## Background
Panel builders need a multifunction timer relay for machine and building control cabinets. It snaps onto a DIN rail among other modules and switches a load after a set time. Fitters wire many in a day, often in poor light, and maintenance staff must not alter the settings by accident. It is a middle-priced catalogue product, made at 200,000 a year.

## Goals
- Switch one changeover contact at 8 A, 240 V AC. 
- Time from 0.1 s to 100 h, with at least six functions and an external control input.
- Let the settings be made and read without power, the time to a tenth of its range. They must be guarded and take a 1 mm seal wire. Show the state at the front.
- Run from 12 to 240 V AC or DC, drawing at most 2 W.
- Take solid or ferruled wires of 0.2 to 1.5 mm² without a tool, and two wires at each supply terminal. A 2 x 0.4 mm blade may be used for stranded wire and release.
- Hold wires to IEC 60999-1: 10 N on 0.2 mm², 40 N on 1.5 mm². Survive 50 N on the blade.
- Snap onto the rail by hand; release with a screwdriver at 20 N or less.
- Leave outside space for more connections in later relays.

## Constraints
- Rail: IEC 60715, 35 x 7.5 mm, lips 1 mm thick. Neighbours stand at 17.5 to 18 mm pitch.
- The cabinet plate has a 46 mm window. Farther than 44 mm in front of the rail, the relay may be 45 mm high at most (DIN 43880).
- At most 100 mm high, 80 mm deep and 75 g.
- Cabinet air -20 to 60 °C; IP20; 5 kV impulse between supply and contact.
- The maker moulds plastics, stamps metal and assembles boards. Deep moulded walls need at least half a degree of draft. Final assembly has no screwdriving or gluing station.

# The design

## What the brief loads and limits

Width rules the layout. At 17.5 mm outside with 1.1 mm side walls, 15.3 mm remains inside. The loads that size parts are:

- 8 A through one contact path.
- 40 N on a wire, which also tries to lever the relay off its rail.
- 50 N from a careless screwdriver in a terminal.
- A standing spring load at the rail, for years, at up to 60 °C.

## Choices that set the layout

| Question | Chosen | Alternative | Why it loses |
|---|---|---|---|
| Shell | Body open at the side, with a side lid | Sleeve loaded from the front | Over 55 mm of draw, 0.5° costs 0.48 mm per wall, or nearly 1 mm of the 15.3. A 16.4 mm sideways draw costs 0.14 mm per wall and also forms the rail hook |
| Board | One, parallel to the side wall | Boards across the width | Each would be a strip under 15.3 mm wide. Upright, one board spans 56.6 x 52.5 mm |
| Wire clamp | Push-in leaf spring | Screw clamp | Needs a tool for every wire |
| Settings | Dials on trimmers | Buttons and display | Cannot be read without power |
| Rail catch | Slide with a steel coil | Moulded spring arm | Plastic under standing load relaxes in warm air |

The board is 1 mm thick and leaves 12.65 mm to the lid for the relay and other tall parts.

## Four bays, two of them wired

Each end of the housing has two steps, each a bay 11.25 mm high. One three-pole terminal sits in the upper rear bay. The other goes in the lower front bay, because at the lower rear one the rail latch's pocket lies where the terminal would reach into the housing. Caps close the other two bays.

All bay pieces slide in sideways. A notch under the back wall's overhang and a toe under the floor hold them, and the lid then traps them. No screw is needed.

## Gripping a pushed-in wire

Each wire slides along a tinned copper bar. A stainless leaf, 2.2 x 0.45 mm, presses it against the bar with its sheared edge. The leg leans 20° so that a pull wedges the wire tighter. I estimate 7.6 N of clamping on 1.5 mm² and 5.1 N on 0.2 mm². The rest of the holding force depends on the edge biting.

Outer poles have two springs and two entries, so A1 and A2 each have two places. A blade pushed straight in swings the leg back. At 1.9 mm the leg lies on the spring's own knee, and further push goes through the foot into the bar, the terminal back and the body.

The bars are 0.8 mm thick. Beside a spring's tongue the centre bar keeps (2.2 - 0.9) x 0.8 = 1.04 mm², so 8 A gives 7.7 A/mm² over a very short length.

## Three settings that stay put

Three dials stand at 8.8 mm pitch. Range and function have seven ticks over 240°. Seven ranges cover 0.1 s to 100 h in roughly decade steps. The time knob sweeps 200° with a mark every 10°, a twentieth of its range.

Teeth on the lid enter grooves in the dials. They keep the dials in and act as end stops, so the trimmers' own stops are spared. Two lid fingers click over ridges midway between ticks, so a selector is unlikely to rest on a boundary.

The 1.95 mm hexagon stem in a 2 mm hole can turn about 2.6° either way, or 1.3% of the time scale.

A clear hinged cover guards the dials. A lug passes through it and has a 1.5 mm hole for the seal wire.

## Drawing the foot tight

The recess is 35.4 mm at the lid for a 35 mm rail; draft opens it to 35.7 mm at the far side. A fixed hook takes the upper lip and the latch takes the lower one. The latch's wedge rises 2 mm over 0.7 mm, or 19°, so it takes up the lip's play.

The coil has 0.5 mm wire, 2.9 mm mean diameter and 11 turns. Its rate is 79,000 x 0.5⁴ / (8 x 2.9³ x 11) = 2.3 N/mm. Compressed from 15 to 12 mm it gives 6.9 N, and after 2.4 mm of travel 12.4 N.

A 40 N pull on a lower wire puts 40 x 47.8 / 35 = 55 N on the wedge. Without friction that drives the latch down with 55 x 0.35 = 19 N, against about 9 N of spring. The latch therefore needs a friction coefficient of about 0.1 at wedge and guide. Acetal should give that, but it must be tested; if the latch slips, its wedge needs a smaller angle.

## Pieces and how they are made

At 200,000 a year every shaped piece earns a hard tool.

| Pieces | Material | Process | What it asks of the shape |
|---|---|---|---|
| Body, side lid | PC V0 | Injection moulding across the width | 0.5° draft, even walls, slides for face and snaps |
| Blanking caps | PC V0 | Injection moulding | Open rear for the core |
| Terminal housings, backs | PA6 V0, which bears soldering heat near the bars | Injection moulding | Tapered chambers, slides front and rear |
| Cover, light pipe | Clear PC | Injection moulding, polished tools | Even cover wall |
| Dials, knob, latch | Acetal | Injection moulding | Slides at dial necks |
| Clamp springs | Stainless spring steel 301 | Stamping and forming | Inner radius four thicknesses |
| Current bars | Copper ETP, tinned | Stamping | Bend radius one thickness |
| Latch spring | Spring steel | Coiling | Closed ends |
| Board | FR4 | Etching, routing, placing, soldering | Two pilots: hole and slot |

Bought parts are three side-adjust trimmers and, not yet drawn, the relay, controller, supply parts and lamp. The time knob's trimmer has stand-off feet, because its axis is 4.2 mm above the board instead of 3.5.

## Building it from the open side

1. Place and solder the board parts.
2. Hook springs into bars, slide these poles into the terminal housings and press on the backs.
3. Solder trimmers and terminals to the board.
4. Press the light pipe into the body; lay in the electronics and caps.
5. Add the latch and its spring, then push the dials in from the front.
6. Snap on the lid, which locks all of these.
7. Spring the cover into its ears; test timing and insulation.

## Check against the brief

| Target | Verdict |
|---|---|
| 8 A, 240 V AC | To be tested. At 60 °C and full load I estimate nearly 85 °C inside, the trimmers' limit. Trimmers with a higher limit, or lower losses, are needed before release |
| 0.1 s to 100 h, six functions, control input | Seven positions each and terminal Y1 provided; firmware still to be written and tested |
| Read unpowered, time to a tenth | Time scale met: marks at a twentieth. The legends for range and function are still to be added |
| Guarded, sealable, state shown | Guarding and sealing met: cover, 1.5 mm seal hole. Light pipe provided; the lamp is still to be placed and tested |
| 12 to 240 V, 2 W | Rated 1.5 W; to be tested |
| Wire range, tool-free entry, two per supply terminal | Missed for two 1.5 mm² wires with collared ferrules: the collars are about 3.5 mm across, the entries 2.8 mm apart. These must be spread or staggered; insertion to be tested |
| 10 N and 40 N pull | To be tested, at clamp and rail |
| 50 N on the blade | To be tested; at the stop the spring uses all its elastic range, so a thinner or longer leg must be worked out |
| Hand fitting; release within 20 N | Release not yet shown: 12.4 N of spring leaves 7.6 N for friction, still to be worked out. Fitting to be tested |
| Space for more connections | Met: two bays. Using them needs mould inserts and a new board outline, and a shallower terminal at the lower rear |
| Rail and pitch | Rail met at nominal size: 35.4 to 35.7 mm recess. Pitch open: 17.5 mm wide, which leaves no gap at the closest pitch, so the width may have no plus tolerance |
| Plate window | Height open, with no margin for moulding: 45 mm nose, to be drawn smaller. Steps met: they end 43.5 mm before the rail |
| 100 x 80 mm, 75 g | Size met: 90 high, 71.7 deep. 60 g estimated, to be confirmed with the parts not yet drawn |
| -20 to 60 °C | To be tested, with the heat margin above |
| IP20 | Met by size: wire entries are 3 mm high; confirm with the test finger |
| 5 kV impulse | To be tested; partitions give an estimated 4.1 mm through air |
| Draft; no screws or glue | Met. Three mould shut-offs at 0.5° will wear |
| Middle price | Not costed |

I accept some other limits. The 1.15 mm lip gap excludes rails with 1.5 mm lips. The latch has no projecting tab and is worked from below. Two more points stay open. A cover forced past its stop should spring out, but this strains its pivots; by how much must be calculated. Line-voltage copper within the supply circuit is still to be laid out, and needs its own test.

design.py (build123d, millimetres) builds the pieces and their assembly, and ends with product, the parts list, where each made piece names the folder of its shop programs. Its other words: bodies: what moves as one, the first standing still; joins: how the copies of a body hold; joints: a tree, each at 0 in the pose drawn; holds_by: the pair that keeps a setting, or hand, or load; flexible: thin and springy; stops: copies that meet at the end of a range; followers: pushed along until they touch; springs: their two ends; order: each copy with the way it comes from, and how far; show: about six seconds of the product at work; stands: false if it is held, hung or bolted down; mounted: what a wall, door or bench holds; limbs: a latch, tab or flap that bends as part of its piece; yearly: how many are made in a year; spec: the ratings, loads, sizes and flows of such a product; tools: tool points with their payload.

FILE: design.py
"""DIN rail multifunction timer relay, one module wide, with push-in spring terminals."""
from math import radians, tan

from build123d import *


# Housing. y = 0 is the front face of the rail; the nose is 45 high to DIN 43880.
WIDTH, HEIGHT, WALL, DRAFT, PLAY, EDGE = 17.5, 90, 1.1, 0.5, 0.1, 0.3
SIDE, MID = WIDTH / 2, HEIGHT / 2
INNER = SIDE - WALL
BACK, BACK_TOP, BACK_KNEE = 5.5, 3, 79
FACE, FACE_WALL, NOSE = -60, 1.3, 45
NOSE_LO, NOSE_HI = MID - NOSE / 2, MID + NOSE / 2
PEGS = [(0.8, 87.4, 1.4), (0.7, 67, 1.7), (-3.8, 22.9, 1.7)]  # y, z, hole in the left face
PEG_D, PEG_L, PEG_HOLE, PEG_BORE, BOSS_R = 1.8, 2.8, 2, 10, 2.1
WINDOW_X, WINDOW_Y, WINDOW_W, WINDOW_L, SLIT, SLIT_PITCH = 6.6, -49.8, 1.6, 3.6, 0.4, 7
BARB, BARB_L, CLIP_T, CLIP_X, CLIP_Y, CLIP_Z = 0.4, 1.3, 1.2, -1.9, -12.3, 75.5

# Foot for a hat rail 35 x 7.5 to IEC 60715
RECESS, LIP, HOOK, HOOK_TIP, HOOK_HEEL, FOOT_HEEL = 35.4, 1.15, 1.9, 2.8, 63.2, 25.7
RAIL_LO, RAIL_HI = MID - RECESS / 2, MID + RECESS / 2
LATCH_FRONT, LATCH_BACK, CATCH, TRAVEL, EYE_W, EYE_H, EYE_Z = 2, 4.1, 2, 2.4, 5, 2.5, 3.2
WEDGE_Y, POCKET, GUIDE_H, STOP_Z = 0.55, -1.8, 2.5, RAIL_LO - WALL - 0.15
COIL_D, COIL_WIRE, COIL_TURNS, COIL_L, COIL_FREE, COIL_Y, COIL_Z = 3.4, 0.5, 11, 12, 15, 0.15, 12.44

# Four bays: two hold terminals, two hold blanking caps
BAY_H, NOTCH_L, NOTCH_H, RAKE, FRONT_R, APRON = NOSE_LO / 2, 2.1, 3.1, 3.1, 42, 0.25
STEP_LO, STEP_HI = BAY_H, HEIGHT - BAY_H
TERMINAL_L, TERMINAL_HI, TERMINAL_LO = 18.8, -2.5, -22.5
BLANK_L, BLANK_HI, BLANK_LO = 20.5, -23, -1.5
SHOULDER = BLANK_HI - BLANK_L
TOE_Y, TOE_T, TOE_L, TOE_GAP = -17, 1.2, 1.2, 1.3
TERMINAL_BAYS = [Location((0, TERMINAL_HI, STEP_HI)), Location((0, TERMINAL_LO, NOSE_LO), (0, 180, 0))]
BLANK_BAYS = [Location((0, BLANK_HI, NOSE_HI)), Location((0, BLANK_LO, STEP_LO), (0, 180, 0))]
CLIPS = [Location((WINDOW_X, WINDOW_Y, NOSE_HI)), Location((WINDOW_X, WINDOW_Y, NOSE_LO), (180, 0, 0)),
         Location((CLIP_X, CLIP_Y, STEP_LO), (180, 0, 0)), Location((CLIP_X, BACK, CLIP_Z), (-90, 0, 0))]

# Terminals for solid or fine-stranded wire of 0.2 to 1.5 mm2 (IEC 60999-1 sizes); origin at the bay's rear corner
POLE, TWIN = 5.25, 2.8
ENTRIES = [-POLE - TWIN / 2, -POLE + TWIN / 2, 0, POLE - TWIN / 2, POLE + TWIN / 2]
ENTRY_D, ENTRY_Z, ENTRY_R, FUNNEL_D, FUNNEL_Y = 3, 7.6, 0.15, 2.5, -14.8
TOOL_XS, TOOL_W, TOOL_H, TOOL_Z = (-6.7, -3.6, 0, 3.6, 6.7), 2.6, 2.5, 1.9
SLOT_W, SLOT_L, SLOT_Y, SLOT_DEEP = 1.8, 10.4, -7.4, 0.7
THROAT_D, THROAT_Y, TOOL_END, TOOL_AIM = 2, -13.7, 2.1, 0.97
SUMP_Y, SUMP_Z, SKIRT_Y, SKIRT_Z, FIN_Y, CHAMBER_PLAY = -12, -9.8, -9.5, -3, -4, 0.07
PLUG_W, PLUG_T, PLUG_LO, PLUG_HI, STUD_D, STUD_HOLE, STUDS = 15.6, 1.2, 1.5, 8, 1.2, 1.1, [(-2.05, 6.3), (2.05, 6.3)]
BAR_T, BAR_W, BAR_R, BAR_Z, BAR_HEEL, LEG_Y, STEP_OUT, STEP_IN = 0.8, 2.2, 0.8, 8.65, -1.4, -6.6, (0.4, 1.3), (3.6, 5)
PIN_W, PIN_L, PIN_HOLE, PIN_DROP, PIN_PITCH, AIR_GAP, JOG, JOG_Z = 1.4, 2.1, 1.8, 5.4, 7, 4.1, 1, -4.8
LEAF_T, LEAF_W, LEAF_R, LEAF_L, LEAF_TIP, LEAN, LEAF_FREE = 0.45, 2.2, 1.8, 15.3, (-12.1, 8.6), 20, 2
ANCHOR_L, ANCHOR_LEAN, TONGUE_W, TONGUE_L, CRANK, CRANK_AT = 7.9, 13, 0.8, 1.5, 0.8, (5.5, 7.5)
LEAVES = {-1: (-5.6, -3.3), 0: (0,), 1: (3.3, 5.6)}  # each pole's springs
BARS = {"A1": (0, 0), "15": (0, 1), "Y1": (0, 2), "18": (1, 0), "16": (1, 1), "A2": (1, 2)}  # bay, place from the left

# Dials: x, z, then the angles of their ticks
INDEX = 40
SEVEN = [90 + INDEX * k for k in range(-3, 4)]
DIALS = {"range": (-1.5, 59.3, SEVEN), "time": (-0.8, 50.5, range(-10, 191, 20)), "function": (-1.5, 41.7, SEVEN)}
TICK_R, TICK_L, TICK_W, FINE_W, TICK_DEEP = 3.8, 1.3, 0.55, 0.3, 0.25
DIAL_D, DIAL_H, RIM_H, KNOB_H, KNOB_TIP, ARROW_X, ARROW_W = 6.2, 1.2, 0.75, 3.5, 3.9, -1, 3.4
CROSS_L, CROSS_S, CROSS_W, CROSS_EYE = 5, 3.2, 0.9, 1.6
DIAL_HOLE, NECK_D, COLLAR_T, STEM_AF, STEM_L = 5.4, 5.2, 1, 1.95, 11.5
TOOTH_T, TOOTH_TIP, TOOTH_ANGLE = 1.8, 1.35, 60
WHEEL_Y, WHEEL_D, WHEEL_L, FINGER_T, CLICK, CLICK_ANGLE = -55.75, 4.4, 2.8, 1.8, 0.3, 80
SELECTORS = {"range": -1, "function": 1}  # the side on which the detent finger lies
TRIMMER_Y, TRIMMER_W, TRIMMER_T, ROTOR_D, ROTOR_AF = -52.3, 6.3, 3.5, 3.4, 2
LEAD_D, LEAD_L, LEAD_HOLE, LEADS = 0.7, 2.2, 0.9, [(0.4, 2.5), (2.9, 0), (0.4, -2.5)]
LAMP_X, LAMP_Z, LAMP_HOLE, LENS_D, SEAT_D, PIPE_D, PIPE_L = -4.1, 64.2, 1.6, 1.45, 1.68, 3, 2.6
SHANK_D, CRUSH_W, CRUSH_RIBS = 1.5, 0.25, 3

# Cover and sealing lug
HINGE_Y, HINGE_Z, EAR_X, EAR_HOLE, EAVE = -64, 65.3, 6.85, 1.9, -61.2
EAR_R = NOSE_HI - HINGE_Z
COVER_LO, COVER_HI, COVER_T, CROWN, KNUCKLE_R, KNUCKLE_X, COVER_OPENS = 23.1, 62.95, 1.2, 1, 2.1, 6.7, 190
PIVOT_D, PIVOT_L, RAMP_DEEP = 1.7, 0.9, 0.45
LUG_X, LUG_Z, LUG_T, LUG_H, LUG_L, SEAL_D, SEAL_Y = -4.7, 27.4, 1.3, 4.2, 5.3, 1.5, -63.4
GAP_W, GAP_TOP, DISH_W, DISH_H, DISH_Y = 1.6, 29.8, 5, 3.6, -62.4
PAD_ZS, PAD_W, PAD_H = (27.4, 32.4), 1.5, 3.6
NIB_Z, NIB_W, NIB_T, NIB_L, NIB_BARB, NIB_RAMP, SILL = 38.5, 4, 1.4, 3.5, 0.5, 25, 1.2

# Board, parallel to the left wall
BOARD_X, BOARD_T, POST_D, PILOT_D, PILOT_HOLE, PILOT_SLOT = -6, 1, 2.6, 1.4, 1.5, 2
BOARD_TOP = BOARD_X + BOARD_T
BOARD = [(-1.7, 29.5), (-1.7, 75.4), (-11.7, 75.4), (-14.2, 68.4), (-21.5, 68.4), (-21.5, 66.1), (-37, 66.1), (-38.4, 64.7), (-42.8, 64.7),
         (-44.2, 66.1), (-55.9, 66.1), (-55.9, 62.2), (-58.3, 62.2), (-58.3, 23.9), (-41.8, 23.9), (-41.8, 32.8), (-34.2, 32.8), (-31.7, 25.75),
         (-22, 25.75), (-19.2, 22.9), (-8, 22.9), (-3.2, 26.3), (-3.2, 28)]
POSTS = [(-48.8, 64.3), (-44.2, 26.3), (-19.5, 66.8), (-23.5, 31.4)]  # the first two carry pilots

RIM, LID_SEAT, LEFT_WALL = Plane.YZ.offset(SIDE), Plane.YZ.offset(INNER), Plane.YZ.offset(-INNER)
FRONT = Plane.XZ.offset(-FACE)


def span(u0, u1, v0, v1, mode=Mode.ADD):
    """A rectangle from edge to edge."""
    with Locations(((u0 + u1) / 2, (v0 + v1) / 2)):
        return Rectangle(abs(u1 - u0), abs(v1 - v0), mode=mode)


def outline(*points, mode=Mode.ADD):
    """A polygon where it is drawn, anticlockwise."""
    return Polygon(*points, align=None, mode=mode)


def drafted(sketch, amount, angle=DRAFT, mode=Mode.ADD):
    """Extrudes a sketch with its walls leaning inward, to leave the mould"""
    plane = sketch.workplanes[0] if amount > 0 else -sketch.workplanes[0]
    for prism in extrude(amount=amount, mode=Mode.PRIVATE).solids():
        add(prism.draft([f for f in prism.faces() if abs(f.normal_at().dot(plane.z_dir)) < 0.5], plane, angle), mode=mode)


def bay_corners(y, z, way):
    """A bay's back wall and overhang, from its floor outward."""
    under = z + way * (BAY_H - NOTCH_H)
    return [(y, z), (y, under), (y - NOTCH_L, under), (y - NOTCH_L, z + way * BAY_H)]


PROFILE = [(BACK, 0), (BACK, FOOT_HEEL), (LIP, RAIL_LO), (0, RAIL_LO), (0, RAIL_HI), (LIP, RAIL_HI), (LIP, RAIL_HI - HOOK + 0.6),
           (HOOK_TIP - 0.7, RAIL_HI - HOOK), (HOOK_TIP, RAIL_HI - HOOK), (BACK, HOOK_HEEL), (BACK, BACK_KNEE), (BACK_TOP, HEIGHT),
           *bay_corners(TERMINAL_HI, STEP_HI, 1)[::-1], *bay_corners(BLANK_HI, NOSE_HI, 1)[::-1], (HINGE_Y, NOSE_HI), (HINGE_Y, NOSE_LO),
           *bay_corners(TERMINAL_LO, NOSE_LO, -1), *bay_corners(BLANK_LO, STEP_LO, -1)]
TOWER = PEGS[0][1] - BOSS_R - PLAY
ROOM = [(POCKET - WALL, STEP_LO + WALL), (POCKET - WALL, RAIL_LO), (-WALL, RAIL_LO), (-WALL, PEGS[1][1]), (BACK_TOP - WALL / 2, PEGS[1][1]),
        (BACK_TOP - WALL / 2, RAIL_HI + WALL), (BACK - WALL, RAIL_HI + WALL), (BACK - WALL, BACK_KNEE), (BACK_TOP - PLAY, TOWER),
        (TERMINAL_HI + WALL, TOWER), (TERMINAL_HI + WALL, STEP_HI - WALL), (BLANK_HI + WALL, STEP_HI - WALL), (BLANK_HI + WALL, NOSE_HI - WALL),
        (FACE + FACE_WALL - PLAY, NOSE_HI - WALL), (FACE + FACE_WALL - PLAY, NOSE_LO + WALL), (TERMINAL_LO + WALL, NOSE_LO + WALL),
        (TERMINAL_LO + WALL, STEP_LO + WALL)]
LATCH_WAY = [(BACK + 1, -1), (BACK + 1, RAIL_LO + 1), (WEDGE_Y - 0.25, RAIL_LO + 1), (WEDGE_Y - 0.25, RAIL_LO - WALL), (POCKET, RAIL_LO - WALL),
             (POCKET, STEP_LO + WALL), (LATCH_FRONT - 0.3, STEP_LO + WALL), (LATCH_FRONT - 0.3, STEP_LO), (BLANK_LO + WALL, STEP_LO),
             (BLANK_LO + WALL, NOTCH_H - WALL), (BLANK_LO - 1.5, -1)]


def latch_ribs(plane, way):
    """On each side wall: the latch's rear guide, and the rib that centres its spring and ends its travel."""
    with BuildPart() as ribs:
        with BuildSketch(plane):
            span(LATCH_BACK + 0.15, BACK - 0.2, 0.5, FOOT_HEEL - 0.2)
        extrude(amount=way * GUIDE_H)
        with BuildSketch(plane) as plan:
            span(COIL_Y - 0.6, COIL_Y + 0.6, COIL_Z + 2, COIL_Z + COIL_L - TRAVEL)
        drafted(plan, way * (INNER - COIL_D / 2 - 2 * PLAY))
    return ribs.part


def body_rooms():
    """Board room, latch way, and the gaps in the bay floors for toes and terminals."""
    with BuildPart() as rooms:
        with BuildSketch(RIM) as plan:
            outline(*ROOM)
            fillet(plan.vertices(), WALL / 2)
            with Locations([peg[:2] for peg in PEGS[1:]]):
                Circle(BOSS_R, mode=Mode.SUBTRACT)
            outline(*LATCH_WAY)
            with Locations([(bay.position.Y + TOE_Y, bay.position.Z) for bay in TERMINAL_BAYS + BLANK_BAYS]):
                Rectangle(TOE_T + 4 * PLAY, 3 * WALL)
            with Locations([(bay.position.Y, bay.position.Z) for bay in TERMINAL_BAYS]):
                span(TOE_Y, 1.5 * WALL, -1.5 * WALL, 1.5 * WALL)
        drafted(plan, WALL - WIDTH)
    return rooms.part


def make_body():
    with BuildPart() as body:
        with BuildSketch(RIM) as plan:
            outline(*PROFILE)
            with Locations((HINGE_Y, HINGE_Z)):
                Circle(EAR_R)
        drafted(plan, -WIDTH)
        # Dial face, ears and the eave between them
        with BuildSketch(Plane.YZ):
            span(FACE - 10, FACE, 0, HINGE_Z - KNUCKLE_R + PLAY)
        extrude(amount=SIDE, both=True, mode=Mode.SUBTRACT)
        rims = [e for e in body.edges() if abs(e.center().X) > INNER]
        fillet([e for e in rims if e.center().Y > -1 or e.center().Y < SHOULDER + 1 and e.center().Z > COVER_HI], EDGE)
        with Locations(RIM * Pos(HINGE_Y, HINGE_Z)):
            Hole(EAR_HOLE / 2)
        with BuildSketch(Plane.YZ):
            span(FACE - 10, FACE, 0, NOSE_HI - FACE_WALL)
            span(FACE - 10, EAVE, 0, HEIGHT)
        extrude(amount=EAR_X, both=True, mode=Mode.SUBTRACT)
        # Ramps that lead the cover's pins into the ears
        with BuildSketch(Plane.XY.offset(HINGE_Z)):
            mouth, wide, narrow = HINGE_Y - EAR_R, KNUCKLE_X + PIVOT_L, EAR_X + RAMP_DEEP
            half = [(wide, mouth), (narrow, HINGE_Y - EAR_HOLE / 2 - EDGE), (narrow, HINGE_Y)]
            outline(*half, *[(-x, y) for x, y in half[::-1]])
        extrude(amount=PIVOT_D / 2, both=True, mode=Mode.SUBTRACT)
        add(body_rooms(), mode=Mode.SUBTRACT)
        # The lid lies on the walls behind the shoulder, and between them in the nose
        with BuildSketch(RIM):
            span(SHOULDER, BACK + 1, -1, HEIGHT + 1)
        extrude(amount=-WALL, mode=Mode.SUBTRACT)
        for y, z, d in PEGS:
            for x, across, depth in (-SIDE, d, WIDTH - WALL - PEG_BORE), (INNER, PEG_HOLE, -PEG_BORE):
                with BuildSketch(Plane.YZ.offset(x)) as plan, Locations((y, z)):
                    Circle(across / 2)
                drafted(plan, depth, mode=Mode.SUBTRACT)
        # The floor steps down between the side walls in front of the upper terminal
        with BuildSketch(Plane.XY.offset(STEP_HI)):
            span(-INNER, INNER, BLANK_HI, TERMINAL_HI - TERMINAL_L)
        extrude(amount=-APRON, mode=Mode.SUBTRACT)
        # Windows for the lid's barbs
        with Locations(CLIPS[2:]):
            Box(WINDOW_W, WINDOW_L, 3 * WALL, mode=Mode.SUBTRACT)
        with BuildSketch(), Locations((WINDOW_X, WINDOW_Y)):
            Rectangle(WINDOW_W, WINDOW_L)
            with GridLocations(0, SLIT_PITCH, 1, 2):
                span(WINDOW_W / 2, SIDE, -SLIT / 2, SLIT / 2)
        extrude(amount=HEIGHT, mode=Mode.SUBTRACT)
        add(latch_ribs(LEFT_WALL, 1))
        with BuildSketch(LEFT_WALL), Locations(POSTS):
            Circle(POST_D / 2)
        extrude(amount=BOARD_X + INNER)
        with BuildSketch(LEFT_WALL), Locations(POSTS[:2]):
            Circle(PILOT_D / 2)
        extrude(amount=BOARD_TOP + INNER)
        chamfer(body.edges(Select.LAST).group_by(Axis.X)[-1], EDGE)
        # Sealing lug and the cover's catch
        with BuildSketch(Plane.YZ.offset(LUG_X)) as lug:
            span(FACE - LUG_L, FACE, LUG_Z - LUG_H / 2, LUG_Z + LUG_H / 2)
            fillet(lug.vertices().group_by(Axis.X)[0], 1)
            with Locations((SEAL_Y, LUG_Z)):
                Circle(SEAL_D / 2, mode=Mode.SUBTRACT)
        extrude(amount=LUG_T / 2, both=True)
        with BuildSketch(Plane.XY.offset(NIB_Z)), Locations((SIDE - COVER_T - PLAY, FACE)):
            tip, run = NIB_BARB + PLAY, 1 / tan(radians(NIB_RAMP))
            crest = -SILL - NIB_BARB * run
            outline((0, 0), (-NIB_T, 0), (-NIB_T, -NIB_L), (-PLAY, -NIB_L), (tip, crest - PLAY), (tip, crest), (0, PLAY * run - SILL))
        extrude(amount=NIB_W / 2, both=True)
        # Holes for dials and lamp, and the engraved scales
        with BuildSketch(FRONT):
            with Locations([dial[:2] for dial in DIALS.values()]):
                Circle(DIAL_HOLE / 2)
            with Locations((LAMP_X, LAMP_Z)):
                Circle(LAMP_HOLE / 2)
        extrude(amount=-FACE_WALL - PLAY, mode=Mode.SUBTRACT)
        with BuildSketch(FRONT):
            for name, (x, z, angles) in DIALS.items():
                fine = [(a + b) / 2 for a, b in zip(angles, angles[1:]) if name == "time"]
                for angle in [*angles, *fine]:
                    with Locations(Pos(x, z) * Rot(Z=angle) * Pos(TICK_R, 0)):
                        SlotOverall(TICK_L, FINE_W if angle in fine else TICK_W)
        extrude(amount=-TICK_DEEP, mode=Mode.SUBTRACT)
    return body.part


def dial_teeth():
    """Each tooth enters a dial's groove: it keeps the dial in, and its flanks are the dial's end stops."""
    flank = tan(radians(TOOTH_ANGLE / 2))
    with BuildPart() as teeth:
        with BuildSketch(LID_SEAT) as plan:
            span(FACE + FACE_WALL, FACE + FACE_WALL + TOOTH_T, NOSE_LO, NOSE_HI)
        drafted(plan, -SIDE)
        with BuildSketch(FRONT):
            for x, z, _ in DIALS.values():
                outline(*[(x + u, z + way * u * flank) for u, way in ((TOOTH_TIP, 1), (TOOTH_TIP, -1), (INNER - x, -1), (INNER - x, 1))])
        extrude(amount=FACE, mode=Mode.INTERSECT)
    return teeth.part


def detent_finger(name):
    """Its nub clicks over a ridge of the selector's wheel midway between two ticks."""
    (x, z, _), side, face = DIALS[name], SELECTORS[name], NECK_D / 2 + PLAY
    nub = Vector(NECK_D / 2 - CLICK, 0).rotate(Axis.Z, CLICK_ANGLE)
    with BuildPart() as finger:
        with BuildSketch(Plane.YZ.offset(INNER - x)) as plan:
            span(2 * PLAY - WHEEL_L / 2, WHEEL_L / 2 - 2 * PLAY, face, face + FINGER_T)
        drafted(plan, x - INNER - 0.5)
        with BuildSketch(Plane.XZ), Locations(nub):
            outline((-PLAY / 2, 0), (PLAY / 2, 0), (0.65, 0.6), (-0.65, 0.6))
        extrude(amount=WHEEL_L / 2 - EDGE, both=True)
    return Location((x, WHEEL_Y + WHEEL_L / 2, z), (90 - 90 * side, 0, 0)) * finger.part


def lid_barb(clip):
    """Short in the nose, whose wall gives, and on a springy arm at the rear."""
    root, catch, top, width = INNER - clip.position.X, WINDOW_W / 2 - 0.15, -WALL - PLAY, WINDOW_L - 4 * PLAY
    with BuildPart() as barb:
        with BuildSketch(Plane.YZ.offset(root)) as plan:
            span(-width / 2, width / 2, top - CLIP_T, top)
        drafted(plan, catch - root)
        with BuildSketch(Plane.XZ), Locations((catch, top)):
            outline((0, -CLIP_T + PLAY), (0, PLAY + BARB), (-EDGE, PLAY + BARB), (-BARB_L, -2 * PLAY), (-BARB_L, -CLIP_T + PLAY))
        extrude(amount=width / 2 - PLAY, both=True)
    return clip * barb.part


def make_lid():
    """The right side"""
    edge = NOSE / 2 - WALL - PLAY
    with BuildPart() as lid:
        with BuildSketch(LID_SEAT) as plan:
            outline(*PROFILE)
            span(HINGE_Y, SHOULDER + PLAY, 0, HEIGHT, Mode.SUBTRACT)
            span(FACE + FACE_WALL, SHOULDER + PLAY, MID - edge, MID + edge)
            fillet(plan.vertices().group_by(Axis.X)[0], WALL / 2)
        extrude(amount=WALL)
        fillet([e for e in lid.edges().group_by(Axis.X)[-1] if e.center().Y > -1], EDGE)
        with BuildSketch(LID_SEAT), Locations([peg[:2] for peg in PEGS]):
            Circle(PEG_D / 2)
        extrude(amount=-PEG_L)
        chamfer(lid.edges().group_by(Axis.X)[0], EDGE)
        with BuildSketch(LID_SEAT) as plan, Locations(POSTS):
            Circle(POST_D / 2)
        drafted(plan, BOARD_TOP + PLAY - INNER, 1)
        add(latch_ribs(LID_SEAT, -1))
        # A lip lengthens the creepage path to the rail
        with BuildSketch(LID_SEAT):
            span(-2 * WALL - 0.15, -WALL - 0.15, RAIL_LO + 1, RAIL_HI + 2)
        extrude(amount=-2)
        add(dial_teeth())
        add([detent_finger(name) for name in SELECTORS])
        add([lid_barb(clip) for clip in CLIPS])
    return lid.part


def bay_block(length, inset=0):
    """The raked, crowned front that terminals and blanking caps share."""
    with BuildPart() as block:
        with BuildSketch(Plane.YZ):
            with BuildLine():
                front = RadiusArc((inset - length, 0), (inset + RAKE - length, BAY_H), FRONT_R)
                Polyline(front @ 1, (0, BAY_H), (0, 0), front @ 0)
            make_face()
        extrude(amount=WIDTH, both=True)
    return block.part


def notched(block):
    """Rounds a bay piece's edges, and cuts the notch that locks it under the bay's overhang."""
    with BuildPart() as piece:
        add(block)
        fillet([e for e in piece.edges() if e.center().Y < -1 and e.center().Z > 1], EDGE)
        with BuildSketch(Plane.YZ):
            under, ahead = BAY_H - NOTCH_H - PLAY, -NOTCH_L - PLAY
            outline((0, under), (0, BAY_H), (ahead - PLAY / 2, BAY_H), (ahead, under))
        extrude(amount=SIDE, both=True, mode=Mode.SUBTRACT)
    return piece.part


def cap_hollow():
    """Open to the rear, and below as far as the toe."""
    with BuildPart() as hollow:
        with BuildSketch(Plane.XZ) as plan:
            span(-INNER, INNER, WALL, BAY_H - WALL)
        drafted(plan, BLANK_L)
        add(bay_block(BLANK_L, WALL + PLAY), mode=Mode.INTERSECT)
        fillet([e for e in hollow.edges() if e.center().Y < -1 and e.center().Z > 2], EDGE)
        with BuildSketch(Plane.XZ) as plan:
            span(-INNER, INNER, -NOTCH_H, NOTCH_H)
        drafted(plan, -TOE_Y - TOE_T / 2)
    return hollow.part


def make_blanking_cap():
    with BuildPart() as block:
        with BuildSketch(Plane.XZ.offset(PLAY / 2)) as plan:
            span(-SIDE, SIDE, 0, BAY_H)
        drafted(plan, BLANK_L + 1)
        add(bay_block(BLANK_L), mode=Mode.INTERSECT)
    with BuildPart() as cap:
        add(notched(block.part))
        with BuildSketch(Plane.YZ), Locations((TOE_Y, -TOE_GAP)):
            span(-TOE_T / 2, TOE_T / 2, 0, TOE_GAP + EDGE)
            span(-TOE_T / 2 - TOE_L, TOE_T / 2, -WALL, 0)
        extrude(amount=INNER - 0.15, both=True)
        add(cap_hollow(), mode=Mode.SUBTRACT)
    return cap.part


def pole_section(pole, low, high):
    """A pole seen from the front. The outer ones step outward above the bay's floor, as their springs do."""
    inner, outer, crank = LEAVES[abs(pole)][0] - LEAF_W / 2, LEAVES[abs(pole)][-1] + LEAF_W / 2, abs(pole) * CRANK
    points = [(outer, low), (outer, STEP_OUT[0]), (outer + crank, STEP_OUT[1]), (outer + crank, high),
              (inner + crank, high), (inner + crank, STEP_IN[1]), (inner, STEP_IN[0]), (inner, low)]
    return points if pole >= 0 else [(-x, z) for x, z in points[::-1]]


def leaf_path():
    """The middle line of a clamp spring (y, z): clamping leg, loop, anchor leg, knee and foot."""
    radius = LEAF_R + LEAF_T / 2
    with BuildLine(mode=Mode.PRIVATE):
        leg = PolarLine(LEAF_TIP, LEAF_L, 270 - LEAN)
        loop = JernArc(leg @ 1, leg % 1, radius, 180 + LEAN - ANCHOR_LEAN)
        anchor = PolarLine(loop @ 1, ANCHOR_L, 90 - ANCHOR_LEAN)
        knee = JernArc(anchor @ 1, anchor % 1, radius, ANCHOR_LEAN - 90)
        foot = Line(knee @ 1, (LEG_Y - BAR_T, (knee @ 1).Y))
    return leg, loop, anchor, knee, foot


def chambers():
    """Three pole chambers, open to the rear, and below behind the loops. The bar lies under the ceiling, the springs' loops on the floor."""
    leg, loop, *_ = leaf_path()
    nest, knee = loop.bounding_box().min - (LEAF_T / 2 + 0.15, LEAF_T / 2), leg @ 1 - (LEAF_T, 0)
    throat = knee.Y + (THROAT_Y - knee.X) / tan(radians(LEAN))
    with BuildPart() as rooms:
        with BuildSketch(Plane.XZ.offset(-nest.X)) as plan:
            for pole in LEAVES:
                outline(*pole_section(pole, SUMP_Z - 1, BAR_Z + BAR_T - PLAY))
            offset(amount=CHAMBER_PLAY, kind=Kind.INTERSECTION)
        drafted(plan, nest.X, -DRAFT)
        with BuildSketch(Plane.YZ) as side:
            outline((0, BAY_H), (THROAT_Y, BAY_H), (THROAT_Y, throat), (nest.X, knee.Y - EDGE), (nest.X, nest.Y + 0.03),
                    (SUMP_Y, nest.Y - 0.03), (SUMP_Y, SUMP_Z - 1), (0, SUMP_Z - 1))
            fillet(side.vertices().group_by(Axis.X)[0].sort_by(Axis.Y)[0], LEAF_R)
        extrude(amount=SIDE, both=True, mode=Mode.INTERSECT)
    return rooms.part


def make_terminal_housing():
    with BuildPart() as block:
        with BuildSketch() as plan:
            span(-SIDE, SIDE, -TERMINAL_L - 1, -PLAY / 2)
        drafted(plan, BAY_H)
        add(bay_block(TERMINAL_L), mode=Mode.INTERSECT)
    # The sump reaches into the body and laps the seam; its partitions run on between the bars' legs
    toe = TOE_Y - TOE_T / 2
    with BuildPart() as sump:
        with BuildSketch() as plan:
            span(PLAY - INNER, INNER - PLAY, toe - TOE_L, -PLAY / 2)
        drafted(plan, SUMP_Z)
        with BuildSketch(Plane.YZ):
            span(toe - 2 * TOE_L, toe, -TOE_GAP, 0)
            outline((0, SKIRT_Z), (SKIRT_Y, SKIRT_Z), (SUMP_Y, SUMP_Z), (0, SUMP_Z))
        extrude(amount=SIDE, both=True, mode=Mode.SUBTRACT)
        with BuildSketch() as plan:
            span(-TWIN, TWIN, SUMP_Y - 1, FIN_Y)
        drafted(plan, SUMP_Z)
    with BuildPart() as housing:
        add([notched(block.part), sump.part])
        # Wire entries with a funnel to each clamp
        with BuildSketch(Plane.XZ.offset(-FUNNEL_Y)), Locations((0, ENTRY_Z)):
            Circle(ENTRY_D / 2)
            with GridLocations(2 * POLE, 0, 2, 1):
                SlotOverall(TWIN + ENTRY_D - PLAY, ENTRY_D)
        extrude(amount=2 * RAKE, mode=Mode.SUBTRACT)
        front = housing.faces().filter_by(GeomType.CYLINDER).sort_by(SortBy.AREA)[-1]
        fillet(front.inner_wires().edges(), ENTRY_R)
        for x, clamp in zip(ENTRIES, [root + pole * CRANK for pole in LEAVES for root in LEAVES[pole]]):
            for y, centre, across in (FUNNEL_Y, x, FUNNEL_D), (THROAT_Y, clamp, THROAT_D):
                with BuildSketch(Plane.XZ.offset(-y)), Locations((centre, ENTRY_Z)):
                    Circle(across / 2)
            loft(mode=Mode.SUBTRACT)
        # Tapered openings: a blade 2 x 0.4, pushed straight in, swings the spring's leg back
        for x in TOOL_XS:
            for y, centre, size in (-TERMINAL_L, x, (TOOL_W, TOOL_H)), (THROAT_Y, x * TOOL_AIM, (TOOL_END, TOOL_END)):
                with BuildSketch(Plane.XZ.offset(-y)), Locations((centre, TOOL_Z)):
                    Rectangle(*size)
            loft(mode=Mode.SUBTRACT)
        add(chambers(), mode=Mode.SUBTRACT)
        # Seat and studs for the back, and the two slots on top
        with BuildSketch(Plane.XZ.offset(PLAY / 2)):
            span(-PLUG_W / 2, PLUG_W / 2, PLUG_LO - PLAY, BAY_H)
            with Locations(STUDS):
                Circle(STUD_D / 2, mode=Mode.SUBTRACT)
        extrude(amount=PLUG_T, mode=Mode.SUBTRACT)
        with BuildSketch(Plane.XY.offset(BAY_H)), Locations((-POLE, SLOT_Y), (POLE, SLOT_Y)):
            Rectangle(SLOT_W, SLOT_L)
        extrude(amount=-SLOT_DEEP, mode=Mode.SUBTRACT)
    return housing.part


def make_terminal_back():
    """Closes the chambers; its ribs hold the bars home and pass a wire's push on to the body"""
    with BuildPart() as back:
        with BuildSketch(Plane.XZ.offset(PLAY / 2)):
            span(PLAY - PLUG_W / 2, PLUG_W / 2 - PLAY, PLUG_LO, PLUG_HI)
            with Locations(STUDS):
                Circle(STUD_HOLE / 2, mode=Mode.SUBTRACT)
        extrude(amount=PLUG_T)
        chamfer(back.edges().group_by(Axis.Y)[0].filter_by(GeomType.CIRCLE), 2 * PLAY)
        with BuildSketch(Plane.XZ.offset(PLUG_T)) as plan, GridLocations(POLE, 0, 3, 1):
            span(-PLUG_T / 2, PLUG_T / 2, (leaf_path()[-1] @ 1).Y - LEAF_T / 2 + BAR_T, PLUG_HI - 0.5)  # above the springs' tongues
        drafted(plan, -LEG_Y - PLUG_T)
    return back.part


def bar_blank(name, top):
    """A bar seen from the front, up to top: the wire stop with a hole for each spring's tongue, the leg and the solder pin."""
    bay, place = BARS[name]
    hand, pole, pin, foot = 1 - 2 * bay, place - 1, -PIN_DROP - place * PIN_PITCH, (leaf_path()[-1] @ 1).Y - LEAF_T / 2
    left, right = [(BOARD_TOP, BOARD_TOP + BAR_W), (-BAR_W / 2, BAR_W / 2), (BAR_W / 2 + AIR_GAP, LEAVES[1][1] + LEAF_W / 2)][place]
    jog = JOG if pole > 0 else 0  # keeps the right-hand leg away from the lid's seam
    with BuildSketch(mode=Mode.PRIVATE) as blank:
        outline(*pole_section(hand * pole, BAR_HEEL, top))
        span(hand * (left - jog), hand * (right - jog), JOG_Z - PIN_W, BAR_HEEL)
        span(hand * left, hand * right, pin, JOG_Z)
        span(hand * BOARD_TOP, hand * right, pin - BAR_W / 2, pin + BAR_W / 2)
        span(hand * (BOARD_TOP - PIN_L), hand * BOARD_TOP, pin - PIN_W / 2, pin + PIN_W / 2)
        with Locations([(x, foot + BAR_T / 2) for x in LEAVES[hand * pole]]):
            Rectangle(TONGUE_W + PLAY, BAR_T, mode=Mode.SUBTRACT)
    return blank.face()


def pin_place(name):
    """Where a bar's pin passes through the board (y, z)."""
    bay, place = BARS[name]
    at = (TERMINAL_BAYS[bay] * Pos(0, LEG_Y - BAR_T / 2, -PIN_DROP - place * PIN_PITCH)).position
    return at.Y, at.Z


def make_bar(name):
    bend, blank = Vector(0, LEG_Y - BAR_T - BAR_R, BAR_Z - BAR_R), bar_blank(name, BAR_Z - BAR_R)
    with BuildPart() as bar:
        with BuildSketch(Plane.XZ.offset(-LEG_Y)):
            add(blank)
        extrude(amount=BAR_T)
        revolve(bar.faces().sort_by(Axis.Z)[-1], Axis(bend, (1, 0, 0)), 90)
        extrude(bar.faces().sort_by(Axis.Y)[0], bend.Y - THROAT_Y - PLAY / 2)
    return bar.part


def leaf_leg(pole):
    """A clamping leg in the flat, from its tip; those of the outer poles are cranked toward their wire entries."""
    middle = [(0, pole * CRANK), (CRANK_AT[0], pole * CRANK), (CRANK_AT[1], 0), (LEAF_L, 0)]
    return [(u, v + way * LEAF_W / 2) for way in (-1, 1) for u, v in middle[::-way]]


def make_clamp_spring(pole):
    """The leg's sheared edge presses the wire up against the bar, and a pull on the wire wedges it tighter.
    Opened 1.9, the leg lies on the knee, which passes the screwdriver's push through the foot to the bar."""
    leg, *rest = leaf_path()
    foot = rest[-1] @ 1
    with BuildPart() as spring:
        with BuildSketch(Plane.YZ):
            trace(rest, LEAF_T)
        extrude(amount=LEAF_W / 2, both=True)
        with BuildSketch(Plane((0, *LEAF_TIP), x_dir=(0, 0, -1), z_dir=(0, -1, 0)).rotated((-LEAN, 0, 0))):
            outline(*leaf_leg(pole))
        extrude(amount=LEAF_T / 2, both=True)
        with Locations((0, foot.X + TONGUE_L / 2, foot.Y)):
            Box(TONGUE_W, TONGUE_L, LEAF_T)
    return spring.part


def make_dial(height, tip, ticks):
    """z = 0 lies on the dial face. A lug in the neck's groove meets the lid's tooth at the end ticks; the stem keys into the trimmer."""
    r, groove, collar = DIAL_D / 2, FACE_WALL - PLAY, WHEEL_Y - FACE - COLLAR_T
    lug = r * tan(radians(360 - max(ticks) + min(ticks) - TOOTH_ANGLE) / 2)
    with BuildPart() as cross:
        with BuildSketch():
            Rectangle(CROSS_W, DIAL_D)
            Rectangle(CROSS_S, CROSS_W)
            Rectangle(CROSS_EYE, CROSS_EYE, rotation=45)
        extrude(amount=height, both=True)
        with Locations((0, 0, height)):
            Cone(CROSS_EYE - PLAY, CROSS_L / 2, height / 2 + 0.6, align=(Align.CENTER, Align.CENTER, Align.MAX), mode=Mode.INTERSECT)
    with BuildPart() as dial:
        with BuildSketch() as plan:
            Circle(r)
        drafted(plan, height, 1)
        # The head falls away on both sides of the pointer
        with BuildSketch(Plane.XZ):
            outline((ARROW_X, height), (-r - PLAY, height), (-r - PLAY, RIM_H))
        extrude(amount=r, both=True, mode=Mode.SUBTRACT)
        with BuildSketch() as plan:
            outline((-tip, -0.2), (ARROW_X, -ARROW_W / 2), (0, 0), (ARROW_X, ARROW_W / 2), (-tip, 0.2))
        drafted(plan, height, 1)
        add(cross.part, mode=Mode.SUBTRACT)
        with BuildSketch():
            Circle(NECK_D / 2)
        extrude(amount=-collar - COLLAR_T)
        with BuildSketch(Plane.XY.offset(-groove)):
            Circle(r)
            outline((0, 0), (-lug, -r), (lug, -r), mode=Mode.SUBTRACT)
        extrude(amount=groove - collar, mode=Mode.SUBTRACT)
        with BuildSketch():
            RegularPolygon(STEM_AF / 2, 6, major_radius=False, rotation=30)
        extrude(amount=-STEM_L)
        chamfer(dial.edges().group_by(Axis.Z)[0], EDGE)
    return dial.part


def make_selector_dial():
    """Behind its collar is a wheel with a ridge for each step"""
    with BuildPart() as dial:
        add(make_dial(DIAL_H, DIAL_D / 2 - PLAY, SEVEN))
        with BuildSketch(Plane.XY.offset(FACE - WHEEL_Y)):
            Circle(WHEEL_D / 2)
            with PolarLocations(NECK_D / 2 - 0.01, 360 // INDEX, CLICK_ANGLE + 180 - SEVEN[0] + INDEX / 2):
                outline((0, -PLAY / 2), (0, PLAY / 2), (-0.6, 0.65), (-0.6, -0.65))
        extrude(amount=-WHEEL_L)
    return dial.part


def make_time_knob():
    return make_dial(KNOB_H, KNOB_TIP, DIALS["time"][2])


def crown(inset):
    """All that lies behind the cover's crowned front, rounded over the hinge."""
    front = HINGE_Y - KNUCKLE_R + inset
    with BuildPart() as block:
        with BuildSketch():
            with BuildLine():
                arc = ThreePointArc((-SIDE - PLAY, front + CROWN), (0, front + PLAY / 2), (SIDE + PLAY, front + CROWN))
                Polyline(arc @ 1, (SIDE + PLAY, FACE), (-SIDE - PLAY, FACE), arc @ 0)
            make_face()
        extrude(amount=HEIGHT, dir=(0, 0, 1))
        with BuildSketch(Plane.YZ):
            with Locations((HINGE_Y, HINGE_Z)):
                Circle(KNUCKLE_R - inset)
            span(front, HINGE_Y + KNUCKLE_R, 0, HINGE_Z)
            span(HINGE_Y, FACE, 0, HINGE_Z + KNUCKLE_R - inset if inset else COVER_HI - PLAY)
        extrude(amount=WIDTH, both=True, mode=Mode.INTERSECT)
    return block.part


def cover_hollow():
    inner = SIDE - COVER_T
    with BuildPart() as hollow:
        with BuildSketch(FRONT) as plan:
            span(-inner, inner, COVER_LO + COVER_T, COVER_HI - COVER_T)
            span(COVER_T - KNUCKLE_X, KNUCKLE_X - COVER_T, MID, NOSE_HI)
            with Locations([(inner, z) for z in PAD_ZS]):
                Rectangle(2 * PAD_W, PAD_H, mode=Mode.SUBTRACT)
            span(-SIDE, DISH_W - inner + COVER_T, 0, GAP_TOP + COVER_T, Mode.SUBTRACT)
            fillet(plan.vertices(), EDGE)
        drafted(plan, 7)
        add(crown(COVER_T), mode=Mode.INTERSECT)
    return hollow.part


def make_cover():
    inner = SIDE - COVER_T
    with BuildPart() as cover:
        for way in 1, -1:
            with BuildSketch(Plane.XZ.offset(-HINGE_Y)) as plan:
                span(-SIDE, SIDE, COVER_LO, COVER_HI)
                fillet(plan.vertices().group_by(Axis.Y)[0], 2 * EDGE)
                span(-KNUCKLE_X, KNUCKLE_X, MID, NOSE_HI + 1)
                span(LUG_X - GAP_W / 2, LUG_X + GAP_W / 2, 0, GAP_TOP, Mode.SUBTRACT)
            drafted(plan, way * 5)
        add(crown(0), mode=Mode.INTERSECT)
        fillet([e for e in cover.edges() if max(v.Y for v in e.vertices()) < HINGE_Y - PLAY and e.center().Z < MID], EDGE)
        with BuildSketch(Plane.YZ), Locations((HINGE_Y, HINGE_Z)):
            Circle(PIVOT_D / 2)
        extrude(amount=KNUCKLE_X + PIVOT_L, both=True)
        chamfer([e for e in cover.edges() if e.center().Z > COVER_HI + 1 and abs(e.center().X) > EAR_X], EDGE)
        add(cover_hollow(), mode=Mode.SUBTRACT)
        # Dish for the seal wire, window for the catch
        with BuildSketch(Plane.XZ.offset(-DISH_Y)) as plan:
            span(-inner, DISH_W - inner, GAP_TOP - DISH_H, GAP_TOP + PLAY / 2)
        drafted(plan, 5, -DRAFT, mode=Mode.SUBTRACT)
        with BuildSketch(RIM):
            span(FACE - NIB_L - PLAY, FACE - SILL, NIB_Z - NIB_W / 2 - EDGE, NIB_Z + NIB_W / 2 + EDGE)
        extrude(amount=-COVER_T - PLAY, mode=Mode.SUBTRACT)
    return cover.part


def make_rail_latch():
    """The rail's lower lip rides over the ramp, and the wedge behind it draws the foot tight; a screwdriver in the eye frees it"""
    nose, lug = LIP + PLAY, COIL_Z + COIL_L
    with BuildPart() as latch:
        with BuildSketch(Plane.YZ):
            outline((LATCH_BACK, 0), (LATCH_BACK, RAIL_LO), (nose + 0.4, RAIL_LO + CATCH), (nose, RAIL_LO + CATCH),
                    (WEDGE_Y, RAIL_LO), (WEDGE_Y, lug + 1), (LATCH_FRONT, lug + 1), (LATCH_FRONT, 0))
        extrude(amount=INNER - 0.15, both=True)
        with BuildSketch(Plane.XZ.offset(-LATCH_FRONT)) as plan:
            span(0.2 - INNER, INNER - 0.2, lug, STOP_Z)
        drafted(plan, LATCH_FRONT - POCKET - EDGE)
        with Locations((0, LATCH_FRONT, EYE_Z)):
            Box(EYE_W, BACK, EYE_H, mode=Mode.SUBTRACT)
    return latch.part


def make_latch_spring():
    with BuildPart() as spring:
        with BuildSketch():
            Circle(COIL_D / 2)
            Circle(COIL_D / 2 - COIL_WIRE, mode=Mode.SUBTRACT)
        extrude(amount=COIL_L)
    return spring.part


def make_light_pipe():
    """Pressed in from behind on three crush ribs, its lens leading; the board's edge then shuts it in"""
    with BuildPart() as pipe:
        with BuildSketch(Plane.XY.offset(-FACE_WALL)) as plan:
            Circle(PIPE_D / 2)
        drafted(plan, -PIPE_L)
        with BuildSketch(Plane.XZ):
            outline((0, -FACE_WALL), (SEAT_D / 2, -FACE_WALL), (SEAT_D / 2, -EDGE), (LENS_D / 2, EDGE), (0, EDGE))
        revolve()
        with BuildSketch(Plane.XY.offset(-FACE_WALL)):
            Circle(PIPE_D / 2)
            Circle(SHANK_D / 2, mode=Mode.SUBTRACT)
            with PolarLocations(SHANK_D / 2, CRUSH_RIBS):
                Rectangle(CRUSH_W, CRUSH_W, mode=Mode.SUBTRACT)
        extrude(amount=FACE_WALL + EDGE, mode=Mode.SUBTRACT)
    return pipe.part


def make_board():
    with BuildPart() as board:
        with BuildSketch() as plan:
            outline(*BOARD)
            fillet(plan.vertices(), 1)
            with Locations([pin_place(name) for name in BARS]):
                Circle(PIN_HOLE / 2, mode=Mode.SUBTRACT)
            with Locations([(TRIMMER_Y, z) for _, z, _ in DIALS.values()]), Locations(LEADS):
                Circle(LEAD_HOLE / 2, mode=Mode.SUBTRACT)
            with Locations(POSTS[0]):
                Circle(PILOT_HOLE / 2, mode=Mode.SUBTRACT)
            with Locations(POSTS[1]):
                SlotOverall(PILOT_SLOT, PILOT_HOLE, 90, mode=Mode.SUBTRACT)
        extrude(amount=BOARD_T)
    return board.part


def make_trimmer(name):
    """A bought 6 mm side-adjust trimmer that stands on the board; origin on its axis, in its front face."""
    seat = BOARD_TOP - DIALS[name][0]
    with BuildPart() as trimmer:
        with BuildSketch(Plane.XZ):
            span(seat, TRIMMER_W / 2, -TRIMMER_W / 2, TRIMMER_W / 2)
            Circle(ROTOR_D / 2, mode=Mode.SUBTRACT)
        extrude(amount=-TRIMMER_T)
        with BuildSketch(Plane.YZ.offset(seat)), Locations(LEADS):
            Circle(LEAD_D / 2)
        extrude(amount=-LEAD_L)
    return trimmer.part


def make_rotor():
    with BuildPart() as rotor:
        with BuildSketch(Plane.XZ):
            Circle(ROTOR_D / 2 - 0.02)
            RegularPolygon(ROTOR_AF / 2, 6, major_radius=False, rotation=30, mode=Mode.SUBTRACT)
        extrude(amount=-TRIMMER_T)
    return rotor.part

if __name__ == "__main__":
    cap, housing, back = make_blanking_cap(), make_terminal_housing(), make_terminal_back()
    left, centre, right = (make_clamp_spring(pole) for pole in LEAVES)
    dial, trimmer, rotor = make_selector_dial(), make_trimmer("range"), make_rotor()
    on_face = {name: FRONT.location * Pos(x, z) for name, (x, z, _) in DIALS.items()}
    on_board = {name: Pos(x, TRIMMER_Y, z) for name, (x, z, _) in DIALS.items()}
    upper, lower = TERMINAL_BAYS
    assembly = Compound(children=[
        Location() * make_body(),  # Body-1
        Location() * make_lid(),  # Side lid-1
        Location() * make_cover(),  # Cover-1
        *[bay * cap for bay in BLANK_BAYS],  # Blanking cap
        *[bay * housing for bay in TERMINAL_BAYS],  # Terminal housing
        *[bay * back for bay in TERMINAL_BAYS],  # Terminal back
        *[bay * Pos(X=x) * left for bay in TERMINAL_BAYS for x in LEAVES[-1]],  # Left clamp spring
        *[bay * centre for bay in TERMINAL_BAYS],  # Centre clamp spring
        *[bay * Pos(X=x) * right for bay in TERMINAL_BAYS for x in LEAVES[1]],  # Right clamp spring
        upper * make_bar("A1"),  # Current bar A1-1
        upper * make_bar("15"),  # Current bar 15-1
        upper * make_bar("Y1"),  # Current bar Y1-1
        lower * make_bar("18"),  # Current bar 18-1
        lower * make_bar("16"),  # Current bar 16-1
        lower * make_bar("A2"),  # Current bar A2-1
        Plane.YZ.offset(BOARD_X).location * make_board(),  # Board-1
        *[on_board[name] * trimmer for name in SELECTORS],  # Trimmer
        on_board["time"] * make_trimmer("time"),  # Tall trimmer-1
        *[place * rotor for place in on_board.values()],  # Trimmer rotor
        *[on_face[name] * dial for name in SELECTORS],  # Selector dial
        on_face["time"] * make_time_knob(),  # Time knob-1
        FRONT.location * Pos(LAMP_X, LAMP_Z) * make_light_pipe(),  # Light pipe-1
        Location() * make_rail_latch(),  # Rail latch-1
        Pos(0, COIL_Y, COIL_Z) * make_latch_spring(),  # Latch spring-1
    ])

DARK, GREY = "#1f2430 plastic", "#26282c plastic"
TRIMMER = "carbon trimmer potentiometer 6 mm, 100k linear, 280 degrees, 85 C, side adjust, hexagon through rotor, axis 3.5 or 4.2 high"
SETTERS = {"range": ("Selector dial-1", "Trimmer rotor-1", "Trimmer-1"), "time": ("Time knob-1", "Trimmer rotor-2", "Tall trimmer-1"),
           "function": ("Selector dial-2", "Trimmer rotor-3", "Trimmer-2")}
SWEEPS = {name: [180 - max(angles), 180 - min(angles)] for name, (_, _, angles) in DIALS.items()}
HANDS = ("Left", "Centre", "Right")
SPRINGS = {name: [f"{HANDS[2 - place if bay else place]} clamp spring-{k}" for k in ([bay + 1] if place == 1 else [2 * bay + 1, 2 * bay + 2])]
           for name, (bay, place) in BARS.items()}
FINGERS = {name: DIALS[name][1] + side * (NECK_D + FINGER_T) / 2 for name, side in SELECTORS.items()}
FROM_RIGHT, FROM_FRONT, FROM_REAR = {"from": [1, 0, 0], "travel": 25}, {"from": [0, -1, 0], "travel": 20}, {"from": [0, 1, 0], "travel": 20}

product = {
    "name": "DIN rail multifunction timer relay",
    "yearly": 200000,
    "pieces": {
        "Body": {"folder": "body", "material": "PC V0", "finish": DARK},
        "Side lid": {"folder": "side_lid", "material": "PC V0", "finish": DARK},
        "Cover": {"folder": "cover", "material": "PC", "finish": "clear"},
        "Blanking cap": {"folder": "blanking_cap", "material": "PC V0", "finish": DARK},
        "Terminal housing": {"folder": "terminal_housing", "material": "PA6 V0", "finish": DARK},
        "Terminal back": {"folder": "terminal_back", "material": "PA6 V0", "finish": DARK},
        **{f"{hand} clamp spring": {"folder": f"spring_{hand.lower()}", "material": "stainless spring steel 301", "finish": "stainless steel",
                                    "flexible": True} for hand in HANDS},
        **{f"Current bar {name}": {"folder": f"bar_{name.lower()}", "material": "copper ETP", "finish": "tin"} for name in BARS},
        "Board": {"folder": "board", "material": "FR4", "finish": "green"},
        "Selector dial": {"folder": "selector_dial", "material": "acetal (POM)", "finish": GREY},
        "Time knob": {"folder": "time_knob", "material": "acetal (POM)", "finish": GREY},
        "Light pipe": {"folder": "light_pipe", "material": "PC", "finish": "clear"},
        "Rail latch": {"folder": "rail_latch", "material": "acetal (POM)", "finish": GREY},
        "Latch spring": {"folder": "latch_spring", "material": "spring steel", "finish": "zinc steel"},
        "Trimmer": {"bought": TRIMMER, "material": "PA6", "finish": "blue plastic", "grams": 0.3},
        "Tall trimmer": {"bought": TRIMMER, "material": "PA6", "finish": "blue plastic", "grams": 0.3},  # the style with stand-off feet
        "Trimmer rotor": {"bought": TRIMMER, "material": "PA6", "finish": "white plastic", "grams": 0.05},
    },
    "bodies": {"housing": ["Body-1"], "cover": ["Cover-1"], "latch": ["Rail latch-1"], **{name: parts[:2] for name, parts in SETTERS.items()}},
    "joins": [
        ["Side lid-1", "Body-1", "snap"],  # four barbs hold; the pegs only locate
        ["Cover-1", "Body-1", "snap"],  # the pivots and the catch; the cover still swings, and its wall bends over the catch
        *[[f"Current bar {name}-1", "Board-1", "solder"] for name in BARS],
        *[[f"Terminal back-{k}", f"Terminal housing-{k}", "press"] for k in (1, 2)],
        ["Light pipe-1", "Body-1", "press"],
        *[[parts[2], "Board-1", "solder"] for parts in SETTERS.values()],
    ],
    "joints": [
        {"name": "cover", "type": "hinge", "on": "housing", "moves": "cover", "at": [0, HINGE_Y, HINGE_Z], "axis": [-1, 0, 0], "range": [0, COVER_OPENS]},
        {"name": "latch", "type": "slide", "on": "housing", "moves": "latch", "at": [0, LATCH_FRONT + 1, COIL_Z], "axis": [0, 0, -1], "range": [0, TRAVEL]},
        *[{"name": name, "type": "hinge", "on": "housing", "moves": name, "at": [x, FACE, z], "axis": [0, 1, 0],
           "range": SWEEPS[name], "holds_by": SETTERS[name][1:]} for name, (x, z, _) in DIALS.items()],
    ],
    "stops": [*[{"joint": "cover", "at": at, "between": ["Cover-1", "Body-1"]} for at in (0, COVER_OPENS)],
              *[{"joint": "latch", "at": at, "between": ["Rail latch-1", "Body-1"]} for at in (0, TRAVEL)],
              *[{"joint": name, "at": at, "between": [SETTERS[name][0], "Side lid-1"]} for name in DIALS for at in SWEEPS[name]]],
    "limbs": [{"name": f"{name} detent", "of": "Side lid-1", "at": [INNER, WHEEL_Y + WHEEL_L / 2, z], "axis": [0, SELECTORS[name], 0], "range": [0, 2],
               "box": [[-SIDE, WHEEL_Y, z - FINGER_T], [INNER, WHEEL_Y + WHEEL_L, z + FINGER_T]]} for name, z in FINGERS.items()],
    "followers": [{"joint": f"{name} detent", "between": [f"{name} detent", SETTERS[name][0]], "toward": -1} for name in SELECTORS],
    "springs": [{"copy": "Latch spring-1", "from": ["housing", [0, COIL_Y, COIL_Z]], "to": ["latch", [0, COIL_Y, COIL_Z + COIL_L]]}],
    "order": [  # clamp springs and latch spring are squeezed as they go in
        {"put": ["Body-1"]},
        {"put": ["Light pipe-1"], "path": [[0, 3, 0], [20, 0, 0]]},
        *[{"group": f"pole {name}", "steps": [{"put": [f"Current bar {name}-1"]}, *[{"put": [spring], **FROM_FRONT} for spring in SPRINGS[name]]]}
          for name in BARS],
        *[{"group": f"terminal {k}", "steps": [
            {"put": [f"Terminal housing-{k}"]},
            *[{"put": [f"@pole {name}"], **FROM_REAR} for name in BARS if BARS[name][0] == k - 1],
            {"put": [f"Terminal back-{k}"], **FROM_REAR}]} for k in (1, 2)],
        {"group": "electronics", "steps": [
            {"put": ["Board-1"]},
            *[{"put": parts[1:], **FROM_RIGHT} for parts in SETTERS.values()],
            *[{"put": [f"@terminal {k}"], **FROM_RIGHT} for k in (1, 2)]]},
        {"put": ["@electronics"], **FROM_RIGHT},
        {"put": ["Blanking cap-1", "Blanking cap-2"], **FROM_RIGHT},
        {"put": ["Rail latch-1"], **FROM_RIGHT},
        {"put": ["Latch spring-1"], **FROM_RIGHT},
        {"put": [parts[0] for parts in SETTERS.values()], **FROM_FRONT},
        {"put": ["Side lid-1"], **FROM_RIGHT},
        {"put": ["Cover-1"], **FROM_FRONT},
    ],
    "show": [{"move": {"latch": TRAVEL}, "seconds": 0.4}, {"move": {"latch": 0}, "seconds": 0.2}, {"move": {"cover": COVER_OPENS}, "seconds": 1.2},
             {"move": {"range": 50, "function": -30}, "seconds": 1}, {"move": {"time": 110}, "seconds": 1},
             {"move": {"cover": 0}, "seconds": 1.2}, {"light": True, "seconds": 1}],
    "stands": False,
    "mounted": ["Body-1"],
    "spec": {"size": [WIDTH, 72, HEIGHT], "grams": 60, "mates": [["Body-1", "DIN foot"]],
             "swap": {"pull": [0, -1, 0], "grip": "Body-1", "release": "latch", "live": False, "tools": True},
             "volts": 240, "amps": 8, "hz": 50, "ka": 1, "bil_kv": 5, "watts": 1.5, "watts_lost": 2, "cooling": "AN", "ip": 20,
             "celsius": [-20, 60], "ambient": 60},
}
